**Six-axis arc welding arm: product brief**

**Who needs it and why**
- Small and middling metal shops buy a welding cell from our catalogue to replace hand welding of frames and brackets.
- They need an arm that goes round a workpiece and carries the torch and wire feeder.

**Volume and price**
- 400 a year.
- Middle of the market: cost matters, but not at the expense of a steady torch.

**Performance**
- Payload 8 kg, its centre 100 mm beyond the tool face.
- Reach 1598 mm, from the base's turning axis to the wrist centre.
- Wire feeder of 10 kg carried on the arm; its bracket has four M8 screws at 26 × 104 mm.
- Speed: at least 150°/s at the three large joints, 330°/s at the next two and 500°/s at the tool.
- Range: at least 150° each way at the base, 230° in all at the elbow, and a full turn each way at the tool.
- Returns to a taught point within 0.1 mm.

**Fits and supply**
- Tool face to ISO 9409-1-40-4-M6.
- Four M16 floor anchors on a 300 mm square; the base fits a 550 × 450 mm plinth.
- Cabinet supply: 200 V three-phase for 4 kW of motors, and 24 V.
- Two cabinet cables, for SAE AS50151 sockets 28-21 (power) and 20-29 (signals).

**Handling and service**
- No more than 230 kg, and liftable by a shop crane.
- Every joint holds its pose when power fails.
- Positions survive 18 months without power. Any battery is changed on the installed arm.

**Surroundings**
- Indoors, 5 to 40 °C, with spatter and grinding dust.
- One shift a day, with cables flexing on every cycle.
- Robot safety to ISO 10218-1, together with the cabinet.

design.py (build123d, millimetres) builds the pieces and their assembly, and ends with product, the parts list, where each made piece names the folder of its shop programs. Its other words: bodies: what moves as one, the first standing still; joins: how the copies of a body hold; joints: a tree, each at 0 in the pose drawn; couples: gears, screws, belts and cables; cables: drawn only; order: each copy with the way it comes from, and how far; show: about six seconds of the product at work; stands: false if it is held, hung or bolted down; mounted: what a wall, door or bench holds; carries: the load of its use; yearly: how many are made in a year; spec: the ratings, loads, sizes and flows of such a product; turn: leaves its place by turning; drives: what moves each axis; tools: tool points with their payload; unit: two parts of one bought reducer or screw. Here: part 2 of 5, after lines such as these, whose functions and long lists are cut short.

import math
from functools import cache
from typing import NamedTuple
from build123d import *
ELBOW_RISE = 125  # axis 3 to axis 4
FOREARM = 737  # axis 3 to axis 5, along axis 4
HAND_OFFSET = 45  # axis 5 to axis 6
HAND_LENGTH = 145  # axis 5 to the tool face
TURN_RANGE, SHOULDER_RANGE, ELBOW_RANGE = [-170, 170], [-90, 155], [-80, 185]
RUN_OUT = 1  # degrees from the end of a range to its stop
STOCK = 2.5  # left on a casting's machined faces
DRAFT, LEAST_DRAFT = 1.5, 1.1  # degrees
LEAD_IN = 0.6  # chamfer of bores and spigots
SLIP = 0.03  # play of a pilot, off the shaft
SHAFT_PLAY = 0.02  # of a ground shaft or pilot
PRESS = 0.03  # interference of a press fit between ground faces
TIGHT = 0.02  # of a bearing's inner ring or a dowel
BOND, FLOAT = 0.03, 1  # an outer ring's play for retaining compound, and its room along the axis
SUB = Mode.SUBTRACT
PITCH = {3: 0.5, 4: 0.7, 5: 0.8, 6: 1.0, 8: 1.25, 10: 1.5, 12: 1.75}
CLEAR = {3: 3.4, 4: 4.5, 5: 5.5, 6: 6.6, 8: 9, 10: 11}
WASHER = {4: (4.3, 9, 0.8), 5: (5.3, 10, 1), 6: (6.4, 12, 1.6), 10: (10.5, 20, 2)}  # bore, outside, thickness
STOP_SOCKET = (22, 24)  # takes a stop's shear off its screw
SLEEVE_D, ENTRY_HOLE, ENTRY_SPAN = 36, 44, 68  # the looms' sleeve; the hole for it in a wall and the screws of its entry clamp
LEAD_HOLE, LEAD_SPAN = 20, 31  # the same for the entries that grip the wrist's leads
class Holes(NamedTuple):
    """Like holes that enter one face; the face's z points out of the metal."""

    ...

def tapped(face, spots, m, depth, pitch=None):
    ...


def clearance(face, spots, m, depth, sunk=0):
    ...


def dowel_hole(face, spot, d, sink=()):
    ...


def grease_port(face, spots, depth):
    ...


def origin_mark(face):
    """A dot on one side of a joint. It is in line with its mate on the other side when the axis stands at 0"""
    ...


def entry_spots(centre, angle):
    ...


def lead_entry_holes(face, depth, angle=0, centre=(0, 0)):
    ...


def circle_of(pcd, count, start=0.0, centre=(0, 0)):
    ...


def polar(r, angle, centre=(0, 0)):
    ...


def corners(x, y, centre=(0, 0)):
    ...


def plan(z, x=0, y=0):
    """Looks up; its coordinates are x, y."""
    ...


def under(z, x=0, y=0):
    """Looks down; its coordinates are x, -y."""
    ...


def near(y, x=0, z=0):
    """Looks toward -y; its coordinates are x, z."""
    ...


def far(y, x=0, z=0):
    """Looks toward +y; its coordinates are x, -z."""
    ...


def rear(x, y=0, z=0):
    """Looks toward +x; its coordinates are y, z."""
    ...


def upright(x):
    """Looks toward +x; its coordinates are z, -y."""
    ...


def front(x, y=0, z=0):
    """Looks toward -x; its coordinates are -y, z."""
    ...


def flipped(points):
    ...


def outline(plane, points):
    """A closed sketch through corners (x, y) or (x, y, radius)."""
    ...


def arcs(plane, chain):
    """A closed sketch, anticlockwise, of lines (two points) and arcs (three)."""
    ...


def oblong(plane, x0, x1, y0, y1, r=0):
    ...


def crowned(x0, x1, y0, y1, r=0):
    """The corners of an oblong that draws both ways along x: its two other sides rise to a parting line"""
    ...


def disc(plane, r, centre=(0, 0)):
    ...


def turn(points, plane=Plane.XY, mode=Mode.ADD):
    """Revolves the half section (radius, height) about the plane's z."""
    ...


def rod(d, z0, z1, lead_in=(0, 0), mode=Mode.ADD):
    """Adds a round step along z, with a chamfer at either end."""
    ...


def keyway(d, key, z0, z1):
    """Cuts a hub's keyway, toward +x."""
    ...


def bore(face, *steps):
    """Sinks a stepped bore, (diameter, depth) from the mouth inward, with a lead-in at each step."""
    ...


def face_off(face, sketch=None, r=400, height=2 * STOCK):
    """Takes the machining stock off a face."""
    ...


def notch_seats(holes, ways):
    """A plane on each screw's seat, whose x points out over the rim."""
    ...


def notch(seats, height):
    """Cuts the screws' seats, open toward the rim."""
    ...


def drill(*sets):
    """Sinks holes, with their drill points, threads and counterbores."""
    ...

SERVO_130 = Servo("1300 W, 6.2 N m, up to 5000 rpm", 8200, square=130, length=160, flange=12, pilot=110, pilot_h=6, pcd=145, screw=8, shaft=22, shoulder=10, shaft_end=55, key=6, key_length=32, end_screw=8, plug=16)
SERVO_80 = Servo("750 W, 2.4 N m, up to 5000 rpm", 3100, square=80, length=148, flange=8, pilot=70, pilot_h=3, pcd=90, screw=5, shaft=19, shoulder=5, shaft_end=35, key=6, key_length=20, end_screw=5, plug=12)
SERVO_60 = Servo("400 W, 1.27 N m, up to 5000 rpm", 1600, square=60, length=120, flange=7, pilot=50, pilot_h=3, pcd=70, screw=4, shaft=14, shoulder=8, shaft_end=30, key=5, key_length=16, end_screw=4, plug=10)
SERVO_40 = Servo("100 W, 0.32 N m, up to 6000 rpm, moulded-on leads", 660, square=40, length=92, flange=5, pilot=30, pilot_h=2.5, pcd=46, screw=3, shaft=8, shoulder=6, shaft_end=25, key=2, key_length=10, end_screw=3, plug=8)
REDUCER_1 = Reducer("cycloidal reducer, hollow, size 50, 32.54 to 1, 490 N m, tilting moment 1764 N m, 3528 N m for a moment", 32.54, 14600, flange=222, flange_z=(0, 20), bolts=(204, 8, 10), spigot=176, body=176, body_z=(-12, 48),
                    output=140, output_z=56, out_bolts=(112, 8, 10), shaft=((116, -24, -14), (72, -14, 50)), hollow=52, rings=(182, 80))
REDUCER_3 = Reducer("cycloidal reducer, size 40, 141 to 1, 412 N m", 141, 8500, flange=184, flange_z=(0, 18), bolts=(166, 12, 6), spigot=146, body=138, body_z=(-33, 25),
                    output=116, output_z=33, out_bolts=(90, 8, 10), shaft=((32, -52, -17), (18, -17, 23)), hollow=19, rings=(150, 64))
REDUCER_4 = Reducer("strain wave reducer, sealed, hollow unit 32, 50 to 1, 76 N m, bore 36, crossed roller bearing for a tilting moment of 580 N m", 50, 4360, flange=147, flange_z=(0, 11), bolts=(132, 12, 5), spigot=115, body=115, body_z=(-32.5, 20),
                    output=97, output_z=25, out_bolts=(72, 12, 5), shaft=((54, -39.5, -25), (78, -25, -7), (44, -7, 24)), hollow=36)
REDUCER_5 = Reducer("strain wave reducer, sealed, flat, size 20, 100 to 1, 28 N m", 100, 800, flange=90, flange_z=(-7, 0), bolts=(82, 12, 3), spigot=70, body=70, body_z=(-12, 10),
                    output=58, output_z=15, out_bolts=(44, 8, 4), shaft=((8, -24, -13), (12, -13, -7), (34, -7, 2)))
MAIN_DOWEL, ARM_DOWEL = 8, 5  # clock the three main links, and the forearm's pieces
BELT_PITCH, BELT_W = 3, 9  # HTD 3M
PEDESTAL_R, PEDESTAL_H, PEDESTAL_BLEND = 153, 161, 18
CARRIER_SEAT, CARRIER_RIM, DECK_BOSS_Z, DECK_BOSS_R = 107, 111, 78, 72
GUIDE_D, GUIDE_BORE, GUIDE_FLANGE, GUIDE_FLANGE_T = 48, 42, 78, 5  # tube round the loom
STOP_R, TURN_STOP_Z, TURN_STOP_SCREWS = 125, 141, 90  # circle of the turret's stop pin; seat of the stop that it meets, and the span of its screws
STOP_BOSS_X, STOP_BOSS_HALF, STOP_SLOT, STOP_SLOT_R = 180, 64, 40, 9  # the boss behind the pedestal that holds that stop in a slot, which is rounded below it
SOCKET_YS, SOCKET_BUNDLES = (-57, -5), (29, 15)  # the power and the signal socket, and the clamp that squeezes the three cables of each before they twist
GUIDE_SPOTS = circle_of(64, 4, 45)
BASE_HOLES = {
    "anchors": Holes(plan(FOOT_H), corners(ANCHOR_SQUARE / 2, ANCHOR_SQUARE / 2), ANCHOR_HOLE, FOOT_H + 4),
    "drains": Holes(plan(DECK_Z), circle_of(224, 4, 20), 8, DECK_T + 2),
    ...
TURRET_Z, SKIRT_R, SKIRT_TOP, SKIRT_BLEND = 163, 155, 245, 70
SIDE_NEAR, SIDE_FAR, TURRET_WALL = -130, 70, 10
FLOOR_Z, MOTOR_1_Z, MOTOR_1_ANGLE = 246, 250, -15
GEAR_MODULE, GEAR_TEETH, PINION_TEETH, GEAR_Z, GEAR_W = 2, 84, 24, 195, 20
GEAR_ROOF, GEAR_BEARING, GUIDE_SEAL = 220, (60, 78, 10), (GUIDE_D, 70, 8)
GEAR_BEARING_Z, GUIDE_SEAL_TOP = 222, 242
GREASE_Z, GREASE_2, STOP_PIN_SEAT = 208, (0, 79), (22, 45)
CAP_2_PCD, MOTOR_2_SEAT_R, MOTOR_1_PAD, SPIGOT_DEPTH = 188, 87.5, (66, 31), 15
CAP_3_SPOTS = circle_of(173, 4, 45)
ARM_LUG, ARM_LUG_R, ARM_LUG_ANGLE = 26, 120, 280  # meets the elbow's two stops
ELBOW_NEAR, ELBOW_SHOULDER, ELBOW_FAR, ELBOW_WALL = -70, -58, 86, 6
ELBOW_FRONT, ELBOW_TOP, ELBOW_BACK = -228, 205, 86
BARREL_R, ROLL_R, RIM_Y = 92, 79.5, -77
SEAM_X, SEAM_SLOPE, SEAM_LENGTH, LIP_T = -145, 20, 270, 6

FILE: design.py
REDUCER_3_Y, MOTOR_3_Y, MOTOR_3_WALL, INPUT_SEAL_3 = 77, 20, 40, (32, 47, 7)
REDUCER_4_X, ROLL_WALL_X, ROLL_SEAL = -192, -178, (130, 150, 10)
ELBOW_ENTRY, ENTRY_TURN = (-163, 48), 45  # the looms' hole in the far side, set forward so that the upper arm never sweeps it
ROLL_ROOM, CASE_4_TURN = REDUCER_4.flange + 0.6, 7.5  # behind the seal's shoulder; the case is turned so that its screws miss the posts
ROLL_WALL = [(-90, 210), (-90, 66), (-56, 66, 4), (-36, 43, 10), (36, 43, 10), (66, 76, 4), (90, 76), (90, 210)]  # its lower corners are cored out
STOP_PAD = (STOP_SOCKET[0], 48, 14)
GREASE_3, MOTOR_3_SEAT_R, POST_R, POST_SEAT_R = (-57, 0), 66, 64, 72
LAMP_AT, LAMP_Y = (-132, 148), -82
BLOCK_AT, BLOCK_Z, BLOCK_SPAN, ELBOW_EARTH = (-15, -7), 98, 90, (-45, -52)  # connector block and earth stud

SEAM = plan(ELBOW_TOP, SEAM_X).rotated((0, SEAM_SLOPE, 0))
ROLL = front(0, 0, ELBOW_RISE)
LIP = [(-8, -60, 6), (-8, 89, 6), (SEAM_LENGTH, 89, 8), (SEAM_LENGTH, -83, 8), (150, -81, 200)]
COVER_SPOTS = [(2, -42), (150, -65), (252, -66), (252, 70), (196, 71)]
MOTOR_4_POSTS = [polar(POST_R, angle, (0, ELBOW_RISE)) for angle in (110, 0, 135)]
STOP_LEAD = RUN_OUT + math.degrees(math.asin((ARM_LUG + STOP_PAD[1]) / 2 / ARM_LUG_R))
ELBOW_STOPS = [polar(ARM_LUG_R, ARM_LUG_ANGLE + end + way * STOP_LEAD) for end, way in zip(ELBOW_RANGE, (-1, 1))]
BLOCK_SPOTS = circle_of(BLOCK_SPAN, 2, 90, BLOCK_AT)
ELBOW_HOLES = {
    "reducer 3": tapped(far(REDUCER_3_Y), REDUCER_3.spots, 6, 14),
    "motor 3": tapped(near(MOTOR_3_Y), SERVO_80.spots, 5, 12),
    "cap": tapped(near(RIM_Y), CAP_3_SPOTS, 4, 10),
    "reducer 4": tapped(Plane(ROLL.location * Pos(0, 0, -REDUCER_4_X) * Rot(0, 0, CASE_4_TURN)), REDUCER_4.spots, REDUCER_4.bolts[2], ROLL_WALL_X - REDUCER_4_X + 2),
    "posts": tapped(front(REDUCER_4_X), [(-y, z) for y, z in MOTOR_4_POSTS], 5, ROLL_WALL_X - REDUCER_4_X + 2),
    "cover": tapped(SEAM, COVER_SPOTS, 4, 10),
    "lamp": tapped(near(LAMP_Y), [LAMP_AT], 20, 18, 1.5),
    "block": tapped(plan(BLOCK_Z), BLOCK_SPOTS, 4, 10),
    "earth": tapped(plan(BLOCK_Z), [ELBOW_EARTH], 4, 10),
    "feeder": tapped(plan(ELBOW_TOP), [(x, y) for x in (-212, -186) for y in (-42, 62)], 8, 12),
    "grease": grease_port(near(MOTOR_3_Y), [GREASE_3], MOTOR_3_WALL - MOTOR_3_Y + 2),
    "stops": Holes(far(ELBOW_FAR), flipped(ELBOW_STOPS), 8, STOP_SOCKET[1] + 16, PITCH[8], sink=STOP_SOCKET),
    "entry": tapped(far(ELBOW_FAR), flipped(entry_spots(ELBOW_ENTRY, ENTRY_TURN)), 5, TURRET_WALL + 2),
    "origin 3": origin_mark(far(ELBOW_FAR, 0, BARREL_R + 9)),
    "origin 4": origin_mark(plan(ELBOW_TOP, ELBOW_FRONT + 6)),
}


def elbow_shell(inset):
    """The lower box, the round back along the roll axis and the flat top, drawn in by a wall's thickness."""
    nose = ELBOW_FRONT + 13 + inset
    chin = polar(BARREL_R - 3 - inset, 246)
    with BuildPart() as shell:
        side = [(nose, 140), (nose, 4 + 0.7 * inset, 22 - inset), chin, (ELBOW_BACK - inset, -10, 40), (ELBOW_BACK - inset, 140)]
        extrude(outline(near(ELBOW_FAR - inset), side), ELBOW_FAR - ELBOW_NEAR - 2 * inset)
        fillet(shell.faces().sort_by(Axis.Y)[0].edges().filter_by_position(Axis.Z, -200, 139) + shell.faces().sort_by(Axis.Y)[-1].edges().filter_by_position(Axis.Z, -200, 139), 10 - inset)
        turn([(0, -112 + inset), (ROLL_R - inset, -112 + inset, 4), (ROLL_R - inset, -ELBOW_FRONT + STOCK - 2 * inset), (0, -ELBOW_FRONT + STOCK - 2 * inset)], ROLL)
        top = [(ELBOW_SHOULDER + inset, 110 + inset), (ELBOW_FAR - inset, 88 + 1.2 * inset, 10 - inset), (ELBOW_FAR - inset, ELBOW_TOP - inset, 12 - inset), (ELBOW_SHOULDER + inset, ELBOW_TOP - inset, 16 - inset)]
        extrude(outline(rear(ELBOW_FRONT + 1 + inset), top), 108 - ELBOW_FRONT - 2 * inset)
    return shell.part


@cache
def elbow_outer():
    with BuildPart() as elbow:
        add(elbow_shell(0))
        extrude(oblong(SEAM, -30, 400, -120, 120), 150, mode=SUB)
        extrude(outline(SEAM.offset(-LIP_T), LIP), LIP_T + STOCK)
        turn([(0, RIM_Y - STOCK), (BARREL_R, RIM_Y - STOCK), (BARREL_R, ELBOW_FAR), (0, ELBOW_FAR)], far(0))
        extrude(disc(near(LAMP_Y), 17, LAMP_AT), -22)
    return elbow.part


@cache
def elbow_room():
    with BuildPart() as bay:
        add(elbow_shell(ELBOW_WALL))
        extrude(oblong(SEAM.offset(-LIP_T - 2), -30, 400, -120, 120), 150, mode=SUB)
        extrude(outline(SEAM.offset(-LIP_T - 6), [(6, -48, 6), (6, 79, 6), (244, 79, 6), (244, -66, 6), (150, -64, 100)]), LIP_T + 6 + STOCK)
        for spot in COVER_SPOTS:
            extrude(disc(SEAM.offset(STOCK), 7.5, spot), -18, mode=SUB)
            extrude(oblong(SEAM.offset(STOCK), spot[0] - 7, spot[0] + 7, spot[1], spot[1] * 1.5), -18, mode=SUB)
        extrude(outline(rear(ROLL_WALL_X + STOCK), ROLL_WALL), -60, mode=SUB)  # wall of reducer 4
        extrude(disc(far(0), BARREL_R - 1), 100, both=True, mode=SUB)
        extrude(disc(near(ELBOW_FAR), BARREL_R + 12), 18, mode=SUB)  # ties the far wall to the barrel, round the recess of reducer 3
        for spot in ELBOW_STOPS:
            extrude(disc(near(ELBOW_FAR), STOP_SOCKET[0] / 2 + ELBOW_WALL + 1, spot), STOP_SOCKET[1] + 24, mode=SUB)
        extrude(disc(near(ELBOW_FAR), ENTRY_SPAN / 2 + 7, ELBOW_ENTRY), TURRET_WALL, mode=SUB)
        for spot in (*BLOCK_SPOTS, ELBOW_EARTH):
            extrude(disc(plan(BLOCK_Z), 7, spot), -55, mode=SUB)
    with BuildPart() as room:
        add(bay.part)
        well, hole, chamber = BARREL_R - 7, INPUT_SEAL_3[0] / 2 + 3, REDUCER_3.spigot / 2 - STOCK
        turn([(0, RIM_Y - STOCK), (well, RIM_Y - STOCK), (well, MOTOR_3_Y - STOCK, 5), (hole, MOTOR_3_Y - STOCK), (hole, MOTOR_3_WALL), (chamber, MOTOR_3_WALL, 3), (chamber, REDUCER_3_Y + STOCK), (BARREL_R + 4, REDUCER_3_Y + STOCK), (BARREL_R + 4, ELBOW_FAR), (0, ELBOW_FAR)], far(0))
        for spot in CAP_3_SPOTS:
            extrude(disc(near(RIM_Y - STOCK), 6, spot), -19, mode=SUB)
        extrude(oblong(plan(50), 20, 62, -60, -8, 8), 45)  # way for the leads of motor 3
        mouth, seat = ROLL_ROOM / 2 - STOCK, REDUCER_4.spigot / 2 - STOCK
        turn([(0, -ROLL_WALL_X - 4), (seat, -ROLL_WALL_X - 4), (seat, -REDUCER_4_X + STOCK), (mouth, -REDUCER_4_X + STOCK, 3), (mouth, -ELBOW_FRONT + STOCK), (0, -ELBOW_FRONT + STOCK)], ROLL)
        extrude(disc(near(ELBOW_FAR), ENTRY_HOLE / 2, ELBOW_ENTRY), TURRET_WALL + 8)
    return room.part


def make_elbow_housing():
    with BuildPart() as elbow:
        add(elbow_outer())
        add(elbow_room(), mode=SUB)
        face_off(SEAM, oblong(SEAM, -9, 300, -100, 100))
        face_off(far(REDUCER_3_Y), r=BARREL_R + 2)
        bore(far(REDUCER_3_Y), (REDUCER_3.spigot, SPIGOT_DEPTH))
        bore(far(MOTOR_3_WALL), INPUT_SEAL_3[1:])
        face_off(near(RIM_Y), r=BARREL_R + 1)
        face_off(near(MOTOR_3_Y), r=MOTOR_3_SEAT_R)
        bore(near(MOTOR_3_Y), (SERVO_80.pilot, SERVO_80.pilot_h + 0.5))
        face_off(ROLL.offset(-ELBOW_FRONT), r=ROLL_R + 1)
        bore(ROLL.offset(-ELBOW_FRONT), ROLL_SEAL[1:])
        face_off(ROLL.offset(-REDUCER_4_X), r=ROLL_ROOM / 2, height=REDUCER_4_X - ELBOW_FRONT)
        face_off(rear(ROLL_WALL_X, 0, ELBOW_RISE), r=POST_SEAT_R)
        bore(ROLL.offset(-REDUCER_4_X), (REDUCER_4.spigot, ROLL_WALL_X - REDUCER_4_X + 1))
        drill(*ELBOW_HOLES.values())
    return elbow.part


# ---------------------------------------------------------------- Elbow cover, lying on the seam
COVER_T, COVER_WALL, COVER_HUMP, COVER_BLEND = 5, 4, 22, 6
COVER_DOME = (2, 85, 16, 201)  # over motor 4: near side, far side, back end, top
COVER_HOLES = clearance(plan(COVER_T), COVER_SPOTS, 4, COVER_T + 3)


def cover_bulge(inset):
    """The level dome over motor 4 and the low hump behind it."""
    y0, y1, end, top = COVER_DOME
    corner = SEAM.to_local_coords(Vector(end - inset, 0, top - inset))
    lean = math.tan(math.radians(SEAM_SLOPE))
    with BuildPart() as bulge:
        foot = -20
        extrude(oblong(plan(foot), -100, 220, y0 + inset - 1.5, y1 - inset + 1.5), 100, taper=DRAFT)
        side = [(corner.X - (corner.Z - foot) / lean, foot), (corner.X, corner.Z, 9 - inset), (corner.X + (corner.Z - foot) * lean, foot)]
        extrude(outline(near(0), side), 100, both=True, mode=Mode.INTERSECT)
        walls = bulge.faces().sort_by(Axis.Y)
        fillet((walls[0].edges() + walls[-1].edges()).filter_by_position(Axis.Z, 0, 100), COVER_BLEND - inset)
        split(bisect_by=plan(-STOCK))
        with BuildPart() as hump:
            extrude(oblong(plan(-STOCK), 100 + inset, 238 - inset, -54 + inset, 59 - inset, 12 - inset), COVER_HUMP + STOCK - inset, taper=4)
            fillet(hump.faces().sort_by(Axis.Z)[-1].edges(), COVER_BLEND - inset)
            extrude(outline(near(0), [(90, -STOCK - 1), (112 + 4 * inset, -STOCK - 1), (190, COVER_HUMP + 1 - inset), (90, 40)]), 100, both=True, mode=SUB)
    return bulge.part


def elbow_cover_outer():
    with BuildPart() as cover:
        extrude(outline(plan(-STOCK), [(x + (2 if x < 0 else -6), y * 0.98, r) for x, y, r in LIP]), COVER_T + STOCK, taper=3)
        add(cover_bulge(0))
    return cover.part


def make_elbow_cover():
    with BuildPart() as cover:
        add(elbow_cover_outer())
        add(cover_bulge(COVER_WALL), mode=SUB)
        face_off(under(0))
        drill(COVER_HOLES)
    return cover.part


# ================================================================ Forearm tube, along +z from its face at the elbow
TUBE_X, TUBE_LENGTH = ELBOW_FRONT - 2, 270
TUBE_R, TUBE_WALL, TUBE_STOCK = 51, 5, 4.5
COLLAR_PILOT, TUBE_PILOT = 88, 80  # the bores at the elbow and at the fork
COLLAR_R, COLLAR_T = 68, 12
GUSSET_W, GUSSET_END = 30, 108
SQUARE, SQUARE_R, SQUARE_T = 104, 17, 12  # the flange toward the fork
COLLAR_PCD, COLLAR_DOWEL, SQUARE_DOWEL = 120, (56, 0), (46, 0)  # a straight bit passes the square flange to the collar's screws
# Both flanges are cast thicker, and cut to size under the washers: the collar from the side by an end mill, the square flange on the lathe
SEAT_STOCK, SEAT_CUTTER, COLLAR_SEAT, SQUARE_SEAT_R = 2, 6, (49.5, 15.1), 52.5

COLLAR_SPOTS = circle_of(COLLAR_PCD, 8, 22.5)
SQUARE_SPOTS = corners(42, 42)
TUBE_HOLES = {
    "collar": clearance(under(0), COLLAR_SPOTS, 5, COLLAR_T + 0.5),
    "collar dowel": dowel_hole(under(0), COLLAR_DOWEL, ARM_DOWEL),
    "square dowel": dowel_hole(plan(TUBE_LENGTH), SQUARE_DOWEL, ARM_DOWEL),
    "square": clearance(plan(TUBE_LENGTH), SQUARE_SPOTS, 6, SQUARE_T + 1),
    "origin 4": origin_mark(far(COLLAR_R, 0, 4)),
}


def tube_ends():
    """From the side: the stock on both ends has draft from the parting at x = 0."""
    return outline(near(0), crowned(-COLLAR_R - 20, COLLAR_R + 20, -STOCK, TUBE_LENGTH + STOCK))


@cache
def tube_outer():
    end, half, collar = TUBE_LENGTH - SQUARE_T - SEAT_STOCK, GUSSET_W / 2, COLLAR_T + SEAT_STOCK
    with BuildPart() as gusset:
        side = [(40, 5), (COLLAR_R - 3, 5), (COLLAR_R - 3, collar + 3, 10), (TUBE_R - 4, GUSSET_END + 14), (40, GUSSET_END + 14)]
        extrude(outline(near(0), side), half, both=True, taper=LEAST_DRAFT)
        extrude(oblong(rear(TUBE_R - 6), -half, half, 0, end), COLLAR_R, taper=LEAST_DRAFT, mode=Mode.INTERSECT)
    with BuildPart() as tube:
        turn([(0, -TUBE_STOCK), (COLLAR_R, -TUBE_STOCK), (COLLAR_R, collar, 1.5), (TUBE_R, collar, 2), (TUBE_R, end + 1), (0, end + 1)])
        extrude(oblong(plan(end), -SQUARE / 2, SQUARE / 2, -SQUARE / 2, SQUARE / 2, SQUARE_R), TUBE_LENGTH + TUBE_STOCK - end)
        with PolarLocations(0, 4):
            add(gusset.part)
        extrude(tube_ends(), 2 * COLLAR_R, both=True, mode=Mode.INTERSECT)
    return tube.part


@cache
def tube_room():
    start, mouth, inside, end = COLLAR_PILOT / 2 - STOCK, TUBE_PILOT / 2 - STOCK, TUBE_R - TUBE_WALL, TUBE_LENGTH + TUBE_STOCK
    with BuildPart() as room:
        turn([(0, -TUBE_STOCK), (start, -TUBE_STOCK), (start, 4), (inside, 22, 10), (inside, TUBE_LENGTH - 22, 10), (mouth, TUBE_LENGTH - 4), (mouth, end), (0, end)])
    return room.part


def make_forearm_tube():
    with BuildPart() as tube:
        add(tube_outer())
        add(tube_room(), mode=SUB)
        for face, pilot in ((under(0), COLLAR_PILOT), (plan(TUBE_LENGTH), TUBE_PILOT)):
            face_off(face)
            bore(face, (pilot, 14))
        floor, gusset = COLLAR_SEAT
        for angle in range(0, 360, 90):
            with BuildSketch(Plane(Rot(0, 0, angle) * rear(floor).location)):
                with GridLocations(2 * gusset + COLLAR_R, 0, 2, 1):
                    with Locations((0, COLLAR_T + SEAT_CUTTER / 2)):
                        SlotOverall(COLLAR_R, SEAT_CUTTER)
            extrude(amount=COLLAR_R - floor + 1, mode=SUB)
        seat = TUBE_LENGTH - SQUARE_T
        turn([(SQUARE_SEAT_R, seat), (SQUARE, seat), (SQUARE, seat - 2 * SEAT_STOCK), (SQUARE_SEAT_R, seat - 2 * SEAT_STOCK)], mode=SUB)
        drill(*TUBE_HOLES.values())
    return tube.part


# ================================================================ Wrist fork, about the bend axis
FORK_END = FOREARM + TUBE_X - TUBE_LENGTH
FORK_GAP, FORK_WEB, FORK_SIDE, CROTCH_X = 40, 48, 62, 110
CHEEK_R, CHEEK_HALF, CHEEK_END, CHEEK_RIM = 64, 58, 155, 10
FORK_PILOT, FORK_SPIGOT, TRUNNION_BORE, FORK_END_WALL, WEB_SEAT_R = TUBE_PILOT - 0.1, 4, 72, 8, 49
MOTOR_5_X = 154.5  # centres of a 405 belt
NOSE_ROOM, NOSE_ROOM_X = 3, (42, 104)  # the cheeks stand back by this where the nose swings between them
CROTCH_BEVEL = [(CROTCH_X - 14, 34), (CROTCH_X, 34), (CROTCH_X + 12, 62), (CROTCH_X - 14, 62)]  # run-out for the nose
WRIST_BLOCK_AT, WRIST_BLOCK_SPAN = far(FORK_WEB + 1, 84), 44  # where the leads of motor 6 plug in

SIDE_COVER_SCREWS = [(CHEEK_R, 180, 0), *((CHEEK_HALF, a, 62) for a in (90, -90)), *((CHEEK_HALF, a, CHEEK_END) for a in (-50, 50))]  # the rim's radius, the way to it, and from where
SIDE_COVER_SPOTS = [polar(r - 5.5, way, (x, 0)) for r, way, x in SIDE_COVER_SCREWS]
MOTOR_5_SPOTS = corners(33, 17, (MOTOR_5_X, 0))
BEARING_CAP_SPOTS = circle_of(83, 4, 45)
FORK_HOLES = {
    "tube": tapped(rear(FORK_END), SQUARE_SPOTS, 6, 15),
    "dowel": dowel_hole(rear(FORK_END), (-SQUARE_DOWEL[0], 0), ARM_DOWEL - TIGHT),
    "entry": lead_entry_holes(upright(FORK_END + FORK_SPIGOT), FORK_END_WALL + 1.5),
    "reducer 5": tapped(near(-FORK_WEB), REDUCER_5.spots, 3, 9),
    "motor 5": tapped(near(-FORK_WEB), MOTOR_5_SPOTS, 4, 10),
    "bearing cap": tapped(far(FORK_WEB), BEARING_CAP_SPOTS, 4, 10),
    "near cover": tapped(near(-FORK_SIDE), SIDE_COVER_SPOTS, 4, 9),
    "far cover": tapped(far(FORK_SIDE), SIDE_COVER_SPOTS, 4, 9),
    "block": tapped(WRIST_BLOCK_AT, circle_of(WRIST_BLOCK_SPAN, 2, 90), 3, 7.5),
    "origin 5": origin_mark(plan(CHEEK_R, 0, -FORK_GAP - 13)),
}


def cheek(plane, inset=0.0):
    """The outline of the cheeks and their covers: round about the bend axis, a little narrower behind."""
    r, half = CHEEK_R - inset, CHEEK_HALF - inset
    blend = 40 + inset
    x = math.sqrt((r + blend) ** 2 - (half + blend) ** 2)
    touch = (x * r / (r + blend), (half + blend) * r / (r + blend))
    waist = [(x, half), polar(blend, (math.degrees(math.atan2(half + blend, x)) + 450) / 2, (x, half + blend)), touch]
    top, bottom = (CHEEK_END, half), (CHEEK_END, -half)
    return arcs(plane, [(top, waist[0]), waist, (touch, (-r, 0), *flipped([touch])), flipped(waist[::-1]), ((x, -half), bottom), (bottom, (CHEEK_END + half, 0), top)])


@cache
def fork_outer():
    half = SQUARE / 2
    with BuildPart() as fork:
        sides = crowned(3 - half, half - 3, -half, half, SQUARE_R - 3)
        extrude(outline(upright(CROTCH_X - 12), [(-59, 0, 130), *sides[:3], (59, 0, 130), *sides[3:]]), FORK_END - CROTCH_X - 6)
        extrude(outline(upright(FORK_END - 20), crowned(-half, half, -half, half, SQUARE_R)), 20 + STOCK)
        extrude(disc(rear(FORK_END), TUBE_PILOT / 2 + STOCK), FORK_SPIGOT + STOCK)
        for side in (near(-FORK_GAP), far(FORK_GAP)):
            loft([cheek(side, 6), cheek(side.offset(13))])
            extrude(cheek(side.offset(13)), FORK_SIDE + STOCK - FORK_GAP - 13, taper=DRAFT)
        extrude(oblong(plan(0), 0, CROTCH_X, -FORK_GAP, FORK_GAP, 14), 80, both=True, mode=SUB)
        extrude(oblong(plan(0), *NOSE_ROOM_X, -FORK_GAP - NOSE_ROOM, FORK_GAP + NOSE_ROOM, 6), 80, both=True, mode=SUB)
        extrude(outline(near(0), CROTCH_BEVEL), FORK_GAP, both=True, mode=SUB)
    return fork.part


@cache
def fork_room():
    with BuildPart() as room:
        extrude(oblong(near(0), CROTCH_X + 6, FORK_END - 22, -43, 43, 10), FORK_GAP, both=True)
        extrude(disc(rear(FORK_END - 25), 33), 25 + FORK_SPIGOT - FORK_END_WALL)
        extrude(disc(rear(FORK_END + FORK_SPIGOT - FORK_END_WALL), LEAD_HOLE / 2 - STOCK), FORK_END_WALL + STOCK)
        for side, seat, pad in ((near, REDUCER_5.spigot, 47), (far, TRUNNION_BORE, 48)):
            way = -1 if side is near else 1
            with BuildPart() as trough:
                extrude(cheek(side(way * (FORK_WEB - 2)), CHEEK_RIM), FORK_SIDE + STOCK - FORK_WEB + 2)
                extrude(disc(side(way * (FORK_WEB - 2)), pad), STOCK + 2, mode=SUB)
                extrude(oblong(side(way * (FORK_WEB - 2)), NOSE_ROOM_X[0] - 6, NOSE_ROOM_X[1] + 3, -60, 60), NOSE_ROOM, mode=SUB)
                if side is near:
                    for spot in MOTOR_5_SPOTS:
                        extrude(disc(side(way * (FORK_WEB - 2)), 7, spot), STOCK + 2, mode=SUB)
            extrude(disc(side(way * FORK_GAP), seat / 2 - STOCK), 20)
            extrude(oblong(side(way * (FORK_GAP - 1)), MOTOR_5_X - (24 if side is near else 36), MOTOR_5_X + 24, -36, 36, 6), 20)
    return room.part


def make_wrist_fork():
    with BuildPart() as fork:
        add(fork_outer())
        add(fork_room(), mode=SUB)
        for side, way, seat in ((near, -1, REDUCER_5.spigot), (far, 1, TRUNNION_BORE)):
            face_off(side(way * FORK_SIDE))
            face_off(side(way * FORK_WEB), r=WEB_SEAT_R)
            bore(side(way * FORK_WEB), (seat, FORK_WEB - FORK_GAP + 1))
        for spot in MOTOR_5_SPOTS:
            face_off(near(-FORK_WEB), disc(near(-FORK_WEB), 8, spot))
        pilot = FORK_PILOT / 2
        turn([(0, FORK_SPIGOT), (pilot - LEAD_IN, FORK_SPIGOT), (pilot, FORK_SPIGOT - LEAD_IN), (pilot, 0), (90, 0), (90, 10), (0, 10)], rear(FORK_END), SUB)
        bore(rear(FORK_END + FORK_SPIGOT), (LEAD_HOLE, FORK_END_WALL + 1))
        drill(*FORK_HOLES.values())
    return fork.part


# ---------------------------------------------------------------- Oval cover, lying on its rim
OVAL_RIM, OVAL_H, OVAL_BAND, OVAL_CROWN, OVAL_WALL = 6, 27, 10, 24, 3.5
OVAL_SEAT = 4.5  # metal under the screws' heads
OVAL_HOLES = clearance(plan(OVAL_SEAT), SIDE_COVER_SPOTS, 4, OVAL_SEAT + 3)
OVAL_NOTCHES = notch_seats(OVAL_HOLES, [way for _, way, _ in SIDE_COVER_SCREWS])


def oval(z, inset):
    half = CHEEK_HALF - inset
    return oblong(plan(z), -half, CHEEK_END + half, -half, half, half - 0.01)

def oval_cover_outer():
    with BuildPart() as cover:
        extrude(cheek(plan(-STOCK)), OVAL_RIM + STOCK, taper=4)
        loft([oval(OVAL_RIM - 1, OVAL_BAND - 1), oval(OVAL_H, OVAL_CROWN)])
        fillet(cover.faces().sort_by(Axis.Z)[-1].edges(), 5)
        turn([(0, OVAL_RIM - 1), (CHEEK_R - OVAL_BAND + 1, OVAL_RIM - 1), (CHEEK_R - OVAL_CROWN, OVAL_H, 5), (0, OVAL_H)])  # round boss over the bend axis
    return cover.part


def oval_cover_room():
    with BuildPart() as room:
        loft([oval(-STOCK, OVAL_BAND + 1), oval(OVAL_RIM - 2, OVAL_BAND + OVAL_WALL - 1), oval(OVAL_H - OVAL_WALL, OVAL_CROWN + 2)], ruled=True)
        turn([(0, -STOCK), (CHEEK_R - OVAL_BAND - 1, -STOCK), (CHEEK_R - OVAL_BAND - OVAL_WALL + 1, OVAL_RIM - 2), (CHEEK_R - OVAL_CROWN - 2, OVAL_H - OVAL_WALL), (0, OVAL_H - OVAL_WALL)])
    return room.part


def make_oval_cover():
    with BuildPart() as cover:
        add(oval_cover_outer())
        add(oval_cover_room(), mode=SUB)
        face_off(under(0))
        notch(OVAL_NOTCHES, OVAL_H)
        drill(OVAL_HOLES)
    return cover.part


# ================================================================ Hand body, about the bend axis
HAND_HALF, HAND_HUB_R, HAND_BACK, HAND_FACE, HAND_WALL = 35, 37, 34, 67, 4.5
HUB_FACE, HAND_SEAT, HAND_SEAT_WALL, HAND_SEAT_HOLE, TRUNNION_PILOT = 36.5, 33, 7, 20, 52
INNER_SEAT, WASHER_RING = TRUNNION_PILOT - 0.5, (35, 51, 2)  # milled through the trunnion's bore, for one washer under all eight screws of reducer 5
SPLINE_D, HAND_BORE = 60, 19  # the circular spline of reducer 6, and the depth of its bore

TWIST = front(0, 0, HAND_OFFSET)
NOSE_SPOTS = corners(29.5, 29.5)
TRUNNION_SPOTS = circle_of(61, 4, 45)
INNER_FACE = far(HAND_SEAT_WALL - HAND_SEAT)
HAND_HOLES = {
    "reducer 5": clearance(near(-HAND_SEAT), REDUCER_5.out_spots, 4, HAND_SEAT_WALL + 1),
    "trunnion": tapped(far(HUB_FACE), TRUNNION_SPOTS, 4, 9),
    "nose": tapped(TWIST.offset(HAND_FACE), NOSE_SPOTS, 5, 11),
    "origin 5": origin_mark(near(-HAND_HALF, 0, CHEEK_R + 4)),
}


def hand_section(x, grow):
    half = HAND_HALF + grow
    return outline(front(x, 0, HAND_OFFSET), crowned(-half, half, -half, half, max(12 + grow, 4)))


@cache
def hand_outer():
    with BuildPart() as hand:
        stations = ((HAND_BACK + 1, -3.5), (HAND_BACK - 3, -0.5), (-20, 0), (14 - HAND_FACE, 2.5), (-HAND_FACE - STOCK, 2.5))
        loft([hand_section(*station) for station in stations], ruled=True)
        extrude(outline(plan(0).rotated((0, 0, -90)), crowned(-FORK_GAP, FORK_GAP, -HAND_LENGTH, HAND_BACK)), 100, mode=Mode.INTERSECT)
        extrude(outline(near(0), [(-46, 20), (-HAND_HUB_R + 4, -12), (HAND_HUB_R - 4, -12), (HAND_BACK - 4, 30)]), HAND_HALF - 2, both=True, taper=LEAST_DRAFT)
        extrude(disc(near(0), HAND_HUB_R + 0.5), HUB_FACE + STOCK, both=True, taper=LEAST_DRAFT)
    return hand.part


@cache
def hand_room():
    inside = HAND_HALF - HAND_WALL
    with BuildPart() as room:
        extrude(outline(front(HAND_BACK - HAND_WALL, 0, HAND_OFFSET), crowned(-inside, inside, -inside, inside, 10)), HAND_BACK - HAND_WALL + HAND_FACE - 18)
        extrude(disc(TWIST, SPLINE_D / 2 - STOCK), HAND_FACE + STOCK)
        seat = HAND_SEAT - HAND_SEAT_WALL - STOCK
        extrude(disc(near(-seat), HAND_HUB_R), 20, mode=SUB)
        extrude(disc(far(HUB_FACE - 13), HAND_HUB_R), 20, mode=SUB)
        turn([(0, -HUB_FACE - STOCK), (HAND_SEAT_HOLE / 2, -HUB_FACE - STOCK), (HAND_SEAT_HOLE / 2, -seat), (HAND_HUB_R - 6, -seat, 2), (HAND_HUB_R - 6, HUB_FACE - 13, 2), (TRUNNION_PILOT / 2 - STOCK, HUB_FACE - 13), (TRUNNION_PILOT / 2 - STOCK, HUB_FACE + STOCK), (0, HUB_FACE + STOCK)], far(0))
    return room.part


def make_hand_body():
    with BuildPart() as hand:
        add(hand_outer())
        add(hand_room(), mode=SUB)
        for side in (near(-HUB_FACE), far(HUB_FACE)):
            face_off(side, r=HAND_HUB_R + 2)
        bore(near(-HUB_FACE), (REDUCER_5.output, HUB_FACE - HAND_SEAT))
        bore(far(HUB_FACE), (TRUNNION_PILOT, 14))
        face_off(INNER_FACE, r=INNER_SEAT / 2)
        face_off(TWIST.offset(HAND_FACE))
        bore(TWIST.offset(HAND_FACE), (SPLINE_D, HAND_BORE))
        drill(*HAND_HOLES.values())
    return hand.part


def make_washer_ring():
    inside, outside, thickness = WASHER_RING
    with BuildPart() as ring:
        with BuildSketch():
            Circle(outside / 2)
            Circle(inside / 2, mode=SUB)
            with Locations(REDUCER_5.out_spots):
                Circle(WASHER[4][0] / 2, mode=SUB)
        extrude(amount=thickness)
    return ring.part


# ---------------------------------------------------------------- Nose and tool flange, along axis 6 from the bend axis
NOSE_SQUARE, NOSE_CORNER, NOSE_BLOCK, NOSE_RING, NOSE_R, NOSE_END = 78, 16, 95, (36.5, 99), 35, 126.5
MOTOR_6_Z, SPLINE_Z, SPLINE_W, CUP_Z, CUP_ROOM, CUP_HOLE = 64, 75, 6.5, 103, 47, 10
TWIST_BEARING, TWIST_BEARING_Z, TWIST_SEAL = (30, 55, 10), 109.5, (38, 50, 5)
NIP, PRESSER_PILOT = 0.15, 1.5  # the nose stops short by NIP, so that the presser ring clamps the bearing's outer ring
LOCK_NUT, NUT_PITCH, NUT_RELIEF = (30, 45, 7), 1.5, (27.7, 109, 2.5)  # a KM6 nut clamps its inner ring; the thread's relief: diameter, place, width
FLANGE_D, FLANGE_Z = 60, 128
SPLINE_SPOTS, CUP_SPOTS, PRESSER_SPOTS = circle_of(54, 8, 22.5), circle_of(19, 6), circle_of(62, 8, 22.5)
TWIST_BEARING_END, JOURNAL_START, CUP_PILOT_END = TWIST_BEARING_Z + TWIST_BEARING[2], sum(NUT_RELIEF[1:]), CUP_Z - 2
NOSE_TOP = TWIST_BEARING_END + PRESSER_PILOT - NIP
PRESSER_HOLES = Holes(plan(NOSE_END), PRESSER_SPOTS, CLEAR[3], NOSE_END - NOSE_TOP, sink=(6, 3))
NOSE_HOLES = {
    "hand": clearance(plan(NOSE_BLOCK), NOSE_SPOTS, 5, NOSE_BLOCK - HAND_FACE + 1, 6),
    "spline": tapped(under(SPLINE_Z + SPLINE_W), SPLINE_SPOTS, 3, 9),
    "presser": tapped(plan(NOSE_TOP), PRESSER_SPOTS, 3, 9),
    "origin 6": origin_mark(far(NOSE_R, 0, NOSE_TOP - 4)),
}
# The tool face is ISO 9409-1-40-4-M6: four M6 on a 40 circle, a 6 H7 dowel hole, a 25 H7 recess, a 50 h8 rim
TOOL_RECESS = (25, 6)
TOOL_RIM = (50, 136)  # diameter, and where it starts; the wider collar behind it shelters the twist seal
FLANGE_HOLES = {
    "tool": tapped(plan(HAND_LENGTH), circle_of(40, 4, 45), 6, 10),
    "dowel": Holes(plan(HAND_LENGTH), [(0, 20)], 6, 8, reamed=True),
    "cup": tapped(under(CUP_Z), CUP_SPOTS, 5, 12),
    "origin 6": origin_mark(far(FLANGE_D / 2, 0, FLANGE_Z + 4)),
}
NOSE_OUTSIDE = [(NOSE_RING[0], NOSE_BLOCK), (NOSE_RING[0], NOSE_RING[1] - 1), (NOSE_RING[0] - 1, NOSE_RING[1]), (NOSE_R, NOSE_RING[1]), (NOSE_R, NOSE_TOP - 0.3), (NOSE_R - 0.3, NOSE_TOP)]


def make_nose():
    half = NOSE_SQUARE / 2
    with BuildPart() as nose:
        extrude(oblong(plan(HAND_FACE), -half, half, -half, half, NOSE_CORNER), NOSE_BLOCK - HAND_FACE)
        turn([(0, NOSE_BLOCK), *NOSE_OUTSIDE, (0, NOSE_TOP)])
        bore(under(HAND_FACE), (SPLINE_D, SPLINE_Z + SPLINE_W - HAND_FACE))
        extrude(disc(plan(HAND_FACE), CUP_ROOM / 2), 60, mode=SUB)
        bore(plan(NOSE_TOP), (TWIST_BEARING[1], NOSE_TOP - TWIST_BEARING_Z))
        drill(*NOSE_HOLES.values())
    return nose.part


def make_presser_ring():
    """Clamps the outer ring of the twist bearing, and carries its seal."""
    with BuildPart() as ring:
        rod(TWIST_BEARING[1] - SLIP, TWIST_BEARING_END, TWIST_BEARING_END + PRESSER_PILOT, (0.3, 0))
        rod(2 * NOSE_R, TWIST_BEARING_END + PRESSER_PILOT, NOSE_END, (0.3, 0.3))
        bore(plan(NOSE_END), TWIST_SEAL[1:])
        rod(CUP_ROOM, TWIST_BEARING_END, NOSE_END, mode=SUB)
        drill(PRESSER_HOLES)
    return ring.part


def make_tool_flange():
    with BuildPart() as flange:
        rod(CUP_HOLE - SHAFT_PLAY, CUP_PILOT_END, CUP_Z, (0.4, 0))  # centres the flexspline, which seats on the solid end of the shaft
        rod(LOCK_NUT[0], CUP_Z, NUT_RELIEF[1], (1, 0))
        rod(NUT_RELIEF[0], NUT_RELIEF[1], JOURNAL_START)
        rod(TWIST_BEARING[0] + TIGHT, JOURNAL_START, TWIST_BEARING_END, (0.3, 0))
        hub = TWIST_SEAL[0] / 2
        turn([(0, TWIST_BEARING_END), (hub - 1, TWIST_BEARING_END), (hub, TWIST_BEARING_END + 2), (hub, FLANGE_Z), (0, FLANGE_Z)])
        rod(FLANGE_D, FLANGE_Z, TOOL_RIM[1], (1, 1))
        rod(TOOL_RIM[0], TOOL_RIM[1], HAND_LENGTH, (0, 1))
        bore(plan(HAND_LENGTH), TOOL_RECESS)
        drill(*FLANGE_HOLES.values())
    return flange.part


# ================================================================ Axis 1: centre gear, pinion and guide tube
# Both gears are cut from bar that is quenched and tempered to 30 HRC, and no heat follows the hob, so they keep their form and their 0.12 of backlash.
# Their flanks carry 310 MPa at the rated torque and 500 MPa at the peak, of the 770 MPa that this steel endures.
BACKLASH, PRESSURE_ANGLE = 0.06, 20
GEAR_FOOT, GEAR_PILOT, GEAR_HUB, GEAR_SHOULDER = 187, (64, 3), REDUCER_1.shaft[0][0], 66
GEAR_TOP = GEAR_BEARING_Z + GEAR_BEARING[2]
GEAR_SPOTS = circle_of(102, 6, 30)  # screws and driver pass outside the bearing, which is pressed on first
GEAR_HOLES = clearance(plan(GEAR_Z + GEAR_W), GEAR_SPOTS, 6, GEAR_Z + GEAR_W - GEAR_FOOT + 1, 7)
PINION_HUB, PINION_Z, PINION_END = 36, 24, 46  # from the motor shaft's shoulder
GUIDE_LENGTH = FLOOR_Z - DECK_BOSS_Z
GUIDE_HOLES = clearance(under(-GUIDE_FLANGE_T), GUIDE_SPOTS, 5, GUIDE_FLANGE_T + 1)


def tip_d(teeth):
    return GEAR_MODULE * (teeth + 2)


def gear_outline(plane, teeth):
    """Involute teeth, one of them on +x."""
    pitch, slope = GEAR_MODULE * teeth / 2, math.radians(PRESSURE_ANGLE)
    base, root, tip = pitch * math.cos(slope), pitch - 1.25 * GEAR_MODULE, tip_d(teeth) / 2

    def half(r):
        roll = math.acos(min(1, base / r))
        return math.degrees((math.pi * GEAR_MODULE / 2 - BACKLASH) / (2 * pitch) + math.tan(slope) - slope - math.tan(roll) + roll)

    start, step, chain = max(base, root), 360 / teeth, []
    radii = (start, (start + tip) / 2, tip)
    for k in range(teeth):
        up, down = ([polar(r, k * step + way * half(r)) for r in radii] for way in (-1, 1))
        before, after, following = (polar(root, k * step + a) for a in (-half(root), half(root), step - half(root)))
        tooth = [up, (up[2], polar(tip, k * step), down[2]), down[::-1]]
        chain += [(before, up[0]), *tooth, (down[0], after)] if root < base else tooth
        chain.append((after, polar(root, (k + 0.5) * step), following))
    return arcs(plane, chain)


def make_centre_gear():
    with BuildPart() as gear:
        rod(GEAR_PILOT[0] - SLIP, GEAR_FOOT - GEAR_PILOT[1], GEAR_FOOT, (LEAD_IN, 0))
        rod(GEAR_HUB, GEAR_FOOT, GEAR_Z)
        extrude(gear_outline(plan(GEAR_Z), GEAR_TEETH), GEAR_W)
        rod(GEAR_SHOULDER, GEAR_Z + GEAR_W, GEAR_BEARING_Z)
        rod(GEAR_BEARING[0] + TIGHT, GEAR_BEARING_Z, GEAR_TOP, (0, LEAD_IN))
        bore(plan(GEAR_TOP), (REDUCER_1.hollow, GEAR_TOP - GEAR_FOOT + 4))
        drill(GEAR_HOLES)
    return gear.part


def make_pinion():
    with BuildPart() as pinion:
        rod(PINION_HUB, 0, PINION_Z, (LEAD_IN, 0))
        extrude(gear_outline(plan(PINION_Z), PINION_TEETH), PINION_END - PINION_Z)
        bore(under(0), (SERVO_130.shaft, PINION_END))
        keyway(SERVO_130.shaft, SERVO_130.key, 0, PINION_END)
    return pinion.part


def make_guide_tube():
    with BuildPart() as tube:
        rod(GUIDE_FLANGE, -GUIDE_FLANGE_T, 0)
        rod(GUIDE_D - SLIP, 0, GUIDE_LENGTH, (0, 1))
        bore(plan(GUIDE_LENGTH), (GUIDE_BORE, GUIDE_LENGTH))
        bore(under(-GUIDE_FLANGE_T), (GUIDE_BORE, GUIDE_FLANGE_T))
        drill(GUIDE_HOLES)
    return tube.part


# ---------------------------------------------------------------- Stops
# Axes 2 and 3 meet urethane just beyond both ends of their ranges; the limits of the wrist are the controller's.
# On axis 1 a short pin in the turret meets the tongue of a steel stop. The tongue yields at 28 kN, three times the drive's peak, and takes the 360 J of the
# stretched arm at full speed by bending 13 mm; the iron round its slot then carries 145 of its 250 MPa. The stop lies behind the pedestal,
# and comes out for inspection or renewal by two screws.
TURN_STOP_T, TURN_STOP_BAR, TENON_PLAY = PEDESTAL_H - TURN_STOP_Z, (20, 60), 0.15  # the cross bar's depth and half its width
TONGUE_TIP, TONGUE_ROOT = (112.5, 7.5), (160, 11.5)  # place and half width
TURN_STOP_HOLES = clearance(rear(STOP_BOSS_X + TURN_STOP_BAR[0], 0, TURN_STOP_T / 2), BASE_HOLES["stop"].spots, 10, TURN_STOP_BAR[0] + 1)
PIN_LENGTH = TURRET_Z - TURN_STOP_Z - 1
STOP_COLLAR, STOP_H, STOP_SEAT, STOP_PLAY = 26, 17, 8, 0.05


def turn_stop_outline(stock=0):
    """Stock stays on the cross bar's faces and the tenon's sides."""
    (depth, half), tenon = TURN_STOP_BAR, (STOP_SLOT - TENON_PLAY) / 2 + stock
    shoulder, back = STOP_BOSS_X - stock, STOP_BOSS_X + depth + stock
    side = [(*TONGUE_TIP, 2), (*TONGUE_ROOT, 6), (TONGUE_ROOT[0], tenon), (shoulder, tenon), (shoulder, half), (back, half)]
    return outline(plan(0), side + flipped(side[::-1]))


def make_turn_stop():
    with BuildPart() as stop:
        extrude(turn_stop_outline(), TURN_STOP_T)
        drill(TURN_STOP_HOLES)
    return stop.part


def make_stop_pin():
    d, seat = STOP_PIN_SEAT
    with BuildPart() as pin:
        rod(d + PRESS, -seat, PIN_LENGTH, (1, 1))
    return pin.part


def make_stop_sleeve():
    with BuildPart() as sleeve:
        rod(STOP_SOCKET[0] - STOP_PLAY, -STOP_SOCKET[1], STOP_PAD[2], (LEAD_IN, 0))
        rod(STOP_COLLAR, STOP_PAD[2], STOP_H, (0, LEAD_IN))
        drill(clearance(plan(STOP_H), [(0, 0)], 8, STOP_H + STOP_SOCKET[1], STOP_H - STOP_SEAT))
    return sleeve.part


# ================================================================ Belt drives of axes 4 and 5
PITCH_LINE, BELT_BACK = 0.381, 0.8  # the cords lie this far outside the pulley, and the back outside them
BELT_TOOTH = [(0.35, 1.15), (0.65, 0.94), (0.88, 0.55), (1.1, 0)]  # half a tooth: along the belt, deep
GROOVE_W, GROOVE_DEPTH, PULLEY_FACE, FLANGED_FACE, PULLEY_FLANGE = 2, 1.28, 9.6, 10.4, 1.2


class Belt(NamedTuple):
    """Teeth of the belt, of the reducer's pulley and of the motor's; from the hubs' ends to the belt's middle."""

    teeth: int
    large: int
    small: int
    large_reach: float
    small_reach: float

    @property
    def centres(self):
        r1, r2, c = pitch_r(self.large), pitch_r(self.small), self.teeth
        for _ in range(20):
            lean = math.asin((r1 - r2) / c)
            c = (self.teeth * BELT_PITCH - math.pi * (r1 + r2) - 2 * lean * (r1 - r2)) / (2 * math.cos(lean))
        return c

    @property
    def lean(self):
        return math.asin((pitch_r(self.large) - pitch_r(self.small)) / self.centres)

    @property
    def run(self):
        return self.centres * math.cos(self.lean)

    @property
    def clocks(self):
        """The angles at which a groove of each pulley takes a tooth."""
        top = 90 - math.degrees(self.lean)
        return top + 180 / self.large, top - (BELT_PITCH / 2 - self.run) % BELT_PITCH * 360 / (BELT_PITCH * self.small)

    def point(self, s, h):
        """The place s along the loop, clockwise from the top of the large pulley, and h outside the cords."""
        r1, r2, c, a, run = pitch_r(self.large), pitch_r(self.small), self.centres, self.lean, self.run
        wrap = r2 * (math.pi - 2 * a)
        if s < run:
            return (r1 + h) * math.sin(a) + s * math.cos(a), (r1 + h) * math.cos(a) - s * math.sin(a)
        if s < run + wrap:
            return polar(r2 + h, 90 - math.degrees(a + (s - run) / r2), (c, 0))
        if s < 2 * run + wrap:
            return c + (r2 + h) * math.sin(a) - (s - run - wrap) * math.cos(a), -(r2 + h) * math.cos(a) - (s - run - wrap) * math.sin(a)
        return polar(r1 + h, math.degrees(a - (s - 2 * run - wrap) / r1) - 90)


def pitch_r(teeth):
    return teeth * BELT_PITCH / (2 * math.pi)


BELT_4, BELT_5 = Belt(92, 64, 40, 7.5, 18), Belt(135, 32, 32, 7, 14)
MOTOR_4_ANGLE = 141  # about the roll axis, from the near side
PULLEY_4_HUB, PULLEY_4_LIP, PULLEY_5_HUB = 57.5, 2, 20  # the lip centres the pulley on the reducer's input
PULLEY_4_SPOTS = circle_of(45, 6)
PULLEY_4_HOLES = clearance(plan(BELT_4.large_reach + PULLEY_FACE / 2), PULLEY_4_SPOTS, 4, BELT_4.large_reach + PULLEY_FACE / 2 + 1)


def make_belt(belt):
    half = [(u, -PITCH_LINE - depth) for u, depth in BELT_TOOTH]
    inside = [belt.point((k + 0.5) * BELT_PITCH + u, h) for k in range(belt.teeth) for u, h in [(-u, h) for u, h in half[::-1]] + half]
    a, b = belt.point(0, BELT_BACK), belt.point(belt.run, BELT_BACK)
    ends = (-pitch_r(belt.large) - BELT_BACK, 0), (belt.centres + pitch_r(belt.small) + BELT_BACK, 0)
    c, d = flipped([a, b])
    with BuildPart() as loop:
        extrude(arcs(plan(-BELT_W / 2), [(b, a), (a, ends[0], c), (c, d), (d, ends[1], b)]), BELT_W)
        extrude(outline(plan(-BELT_W / 2), inside), BELT_W, mode=SUB)
    return loop.part


def pulley_outline(plane, teeth):
    """Round-bottomed grooves, one of them on +x."""
    r, half, step, chain = pitch_r(teeth) - PITCH_LINE, GROOVE_W / 2, 360 / teeth, []
    middle, mouth = r - GROOVE_DEPTH + half, math.degrees(math.asin(half / r))
    for k in range(teeth):
        a, b = (polar(half, k * step + way, polar(middle, k * step)) for way in (-90, 90))
        chain += [(polar(r, k * step - mouth), a), (a, polar(middle - half, k * step), b), (b, polar(r, k * step + mouth))]
        chain.append([polar(r, k * step + turned) for turned in (mouth, step / 2, step - mouth)])
    return arcs(plane, chain)


def make_roll_pulley():
    start = BELT_4.large_reach - PULLEY_FACE / 2
    with BuildPart() as pulley:
        rod(PULLEY_4_HUB, -PULLEY_4_LIP, start)
        extrude(pulley_outline(plan(start), BELT_4.large), PULLEY_FACE)
        bore(under(-PULLEY_4_LIP), (REDUCER_4.shaft[0][0], PULLEY_4_LIP), (REDUCER_4.hollow, PULLEY_4_LIP + start + PULLEY_FACE))
        drill(PULLEY_4_HOLES)
    return pulley.part


def make_bend_pulley():
    start = BELT_5.large_reach - PULLEY_FACE / 2
    with BuildPart() as pulley:
        rod(PULLEY_5_HUB, 0, start)
        extrude(pulley_outline(plan(start), BELT_5.large), PULLEY_FACE)
        bore(under(0), (SERVO_40.shaft, start + PULLEY_FACE))
        keyway(SERVO_40.shaft, SERVO_40.key, 0, start + PULLEY_FACE)
    return pulley.part


def make_motor_pulley(belt, servo):
    start, flange = belt.small_reach - FLANGED_FACE / 2, 2 * pitch_r(belt.small) + 3
    with BuildPart() as pulley:
        rod(2 * servo.shaft, 0, start - PULLEY_FLANGE)
        rod(flange, start - PULLEY_FLANGE, start)
        extrude(pulley_outline(plan(start), belt.small), FLANGED_FACE)
        rod(flange, start + FLANGED_FACE, start + FLANGED_FACE + PULLEY_FLANGE)
        bore(under(0), (servo.shaft, 40))
        keyway(servo.shaft, servo.key, 0, 40)
    return pulley.part


# ---------------------------------------------------------------- Slotted motor plates, about their motors' axes
PLATE_4_T, PLATE_5_T, POST_H, SLOT_TRAVEL, PILOT_PLAY = 4, 3, 55, 3, 0.2
MOTOR_4_AT = polar(BELT_4.centres, MOTOR_4_ANGLE)
PLATE_4_SLOTS = [(-y - MOTOR_4_AT[0], z - ELBOW_RISE - MOTOR_4_AT[1]) for y, z in MOTOR_4_POSTS]
PLATE_4 = [(-30, 31.5, 4), (-30, -44, 6), (46, -60, 20), (68, -50, 10), (98, 0, 7), (98, 12, 7), (74, 31.5, 8)]
PLATE_4_ENTRY = (-MOTOR_4_AT[0], -MOTOR_4_AT[1])
PLATE_5 = (41, 24)
PLATE_5_SLOTS = [(x - MOTOR_5_X, z) for x, z in MOTOR_5_SPOTS]
PLATE_4_HOLES = tapped(plan(PLATE_4_T), SERVO_60.spots, SERVO_60.screw, PLATE_4_T + 2)
PLATE_4_ENTRY_HOLES = lead_entry_holes(plan(PLATE_4_T), PLATE_4_T + 1.5, 90, PLATE_4_ENTRY)
PLATE_5_HOLES = tapped(plan(PLATE_5_T), SERVO_40.spots, SERVO_40.screw, PLATE_5_T + 2)


def make_roll_motor_plate():
    with BuildPart() as plate:
        extrude(outline(plan(0), PLATE_4), PLATE_4_T)
        with BuildSketch():
            Circle((SERVO_60.pilot + PILOT_PLAY) / 2)
            with Locations(PLATE_4_ENTRY):
                Circle(LEAD_HOLE / 2)
            with Locations(PLATE_4_SLOTS):
                SlotCenterToCenter(SLOT_TRAVEL, CLEAR[5], MOTOR_4_ANGLE)
        extrude(amount=PLATE_4_T, mode=SUB)
        drill(PLATE_4_HOLES, PLATE_4_ENTRY_HOLES)
    return plate.part


def make_bend_motor_plate():
    with BuildPart() as plate:
        with BuildSketch():
            RectangleRounded(2 * PLATE_5[0], 2 * PLATE_5[1], 5)
            Circle((SERVO_40.pilot + PILOT_PLAY) / 2, mode=SUB)
            with Locations(PLATE_5_SLOTS):
                SlotCenterToCenter(SLOT_TRAVEL, CLEAR[4], mode=SUB)
        extrude(amount=PLATE_5_T)
        drill(PLATE_5_HOLES)
    return plate.part


# ================================================================ Axis 4: roll shaft and lead tube, from the shaft's front face
ROLL_SHAFT_T, ROLL_RECESS, ROLL_SPIGOT, ROLL_SEAT = 16, 3, 4, 8
ROLL_PLAY = 0.1  # of the spigot, which is turned and not ground
LEAD_TUBE, LEAD_TUBE_LENGTH = (26, 22), 96
ROLL_FLOOR = ROLL_RECESS - ROLL_SHAFT_T
ROLL_SHAFT_HOLES = {
    "reducer": clearance(plan(ROLL_SPIGOT), REDUCER_4.out_spots, 5, ROLL_SPIGOT - ROLL_FLOOR + 1, ROLL_SPIGOT - ROLL_FLOOR - ROLL_SEAT),
    "collar": tapped(plan(0), COLLAR_SPOTS, 5, 9),
    "dowel": dowel_hole(plan(0), COLLAR_DOWEL, ARM_DOWEL - TIGHT),
}


def make_roll_shaft():
    with BuildPart() as shaft:
        rod(ROLL_SEAL[0], -ROLL_SHAFT_T, 0, (1, LEAD_IN))
        rod(COLLAR_PILOT - ROLL_PLAY, 0, ROLL_SPIGOT, (0, LEAD_IN))
        bore(under(-ROLL_SHAFT_T), (REDUCER_4.output, ROLL_RECESS), (LEAD_TUBE[0], ROLL_SHAFT_T), (LEAD_TUBE[1], ROLL_SHAFT_T + ROLL_SPIGOT))
        drill(*ROLL_SHAFT_HOLES.values())
    return shaft.part


def make_lead_tube():
    with BuildPart() as tube:
        rod(LEAD_TUBE[0] + PRESS, -LEAD_TUBE_LENGTH, 0, (0, LEAD_IN))
        bore(under(-LEAD_TUBE_LENGTH), (LEAD_TUBE[1], LEAD_TUBE_LENGTH))
    return tube.part


# ================================================================ Axis 5: trunnion and bearing cap, along +z from the hand's middle
BEND_BEARING, BEND_BEARING_Z = (40, 52, 7), 49
TRUNNION_FOOT, TRUNNION_FLANGE, TRUNNION_NECK = 31, (70, 41), 44
BEARING_CAP_FOOT, BEARING_CAP_FLANGE, BEARING_CAP_HUB, BEARING_CAP_HOLE = 46, (94, 52), (62, 59), 48
BEND_BEARING_END = BEND_BEARING_Z + BEND_BEARING[2]
TRUNNION_HOLES = clearance(plan(TRUNNION_FLANGE[1]), TRUNNION_SPOTS, 4, TRUNNION_FLANGE[1] - HUB_FACE + 0.3)
TRUNNION_ENTRY_HOLES = lead_entry_holes(plan(BEND_BEARING_END), 7.5)
BEARING_CAP_HOLES = clearance(under(FORK_WEB), BEARING_CAP_SPOTS, 4, 5)


def make_trunnion():
    with BuildPart() as trunnion:
        rod(TRUNNION_PILOT - SLIP, TRUNNION_FOOT, HUB_FACE, (LEAD_IN, 0))
        rod(TRUNNION_FLANGE[0], HUB_FACE, TRUNNION_FLANGE[1])
        rod(TRUNNION_NECK, TRUNNION_FLANGE[1], BEND_BEARING_Z)
        rod(BEND_BEARING[0] + TIGHT, BEND_BEARING_Z, BEND_BEARING_END, (0, LEAD_IN))
        bore(plan(BEND_BEARING_END), (LEAD_HOLE, 20))
        bore(under(TRUNNION_FOOT), (LEAD_HOLE, 20))
        drill(TRUNNION_HOLES, TRUNNION_ENTRY_HOLES)
    return trunnion.part


def make_bearing_cap():
    with BuildPart() as cap:
        rod(TRUNNION_BORE - SLIP, BEARING_CAP_FOOT, FORK_WEB, (LEAD_IN, 0))
        rod(BEARING_CAP_FLANGE[0], FORK_WEB, BEARING_CAP_FLANGE[1])
        rod(BEARING_CAP_HUB[0], BEARING_CAP_FLANGE[1], BEARING_CAP_HUB[1], (0, 1))
        bore(under(BEARING_CAP_FOOT), (BEND_BEARING[1] + BOND, BEND_BEARING_END + FLOAT - BEARING_CAP_FOOT), (BEARING_CAP_HOLE, 20))
        drill(BEARING_CAP_HOLES)
    return cap.part


# ================================================================ Axis 6: motor ring, along axis 6
CUP_D, CUP_WALL, CUP_FLOOR, WAVE_END = 43, 0.6, 2.4, 90
CUP_BOSS, RING_ROOM = 27.2, 36
MOTOR_RING_HOLES = {
    "motor": tapped(under(MOTOR_6_Z), SERVO_40.spots, 3, 7),
    "spline": clearance(under(MOTOR_6_Z), SPLINE_SPOTS, 3, SPLINE_Z - MOTOR_6_Z + 1),
}
CUP_HOLES = clearance(under(CUP_Z - CUP_FLOOR), CUP_SPOTS, 5, CUP_FLOOR)


def make_motor_ring():
    with BuildPart() as ring:
        rod(SPLINE_D - SLIP, MOTOR_6_Z, SPLINE_Z, (0.4, 0.4))
        bore(plan(SPLINE_Z), (RING_ROOM, 5))
        bore(under(MOTOR_6_Z), (SERVO_40.pilot, 8))
        drill(*MOTOR_RING_HOLES.values())
    return ring.part


# ================================================================ Sheet metal and the battery board
class Socket(NamedTuple):
    """A round panel socket with a square flange, SAE AS50151."""

    y: float
    square: float
    pitch: float
    shell: float
    pins: tuple  # ring by ring, from outside

    @property
    def spots(self):
        return corners(self.pitch / 2, self.pitch / 2, (self.y, 0))


POWER_SOCKET, SIGNAL_SOCKET = Socket(SOCKET_YS[0], 50.8, 39.7, 44.5, (18, 12, 6, 1)), Socket(SOCKET_YS[1], 38.1, 29.4, 31.8, (12, 5))
SOCKET_FLANGE_T, SOCKET_BACK = 3, 18
BOARD_Y, BOARD, BOARD_R, BOARD_T, BOARD_HOLE, BOARD_POST = 50, (60, 58), 5, 1.6, 3.2, 8
CELL_X, CELL_Y, BOARD_PLUG_X = -26, 12.8, -25  # plus poles of two holders for AA cells; the backup lead's socket
CELL_PEGS, PEG_HOLE = ((2.75, 6), (49.23, -6)), 2.64  # a holder's pegs, from its plus pole
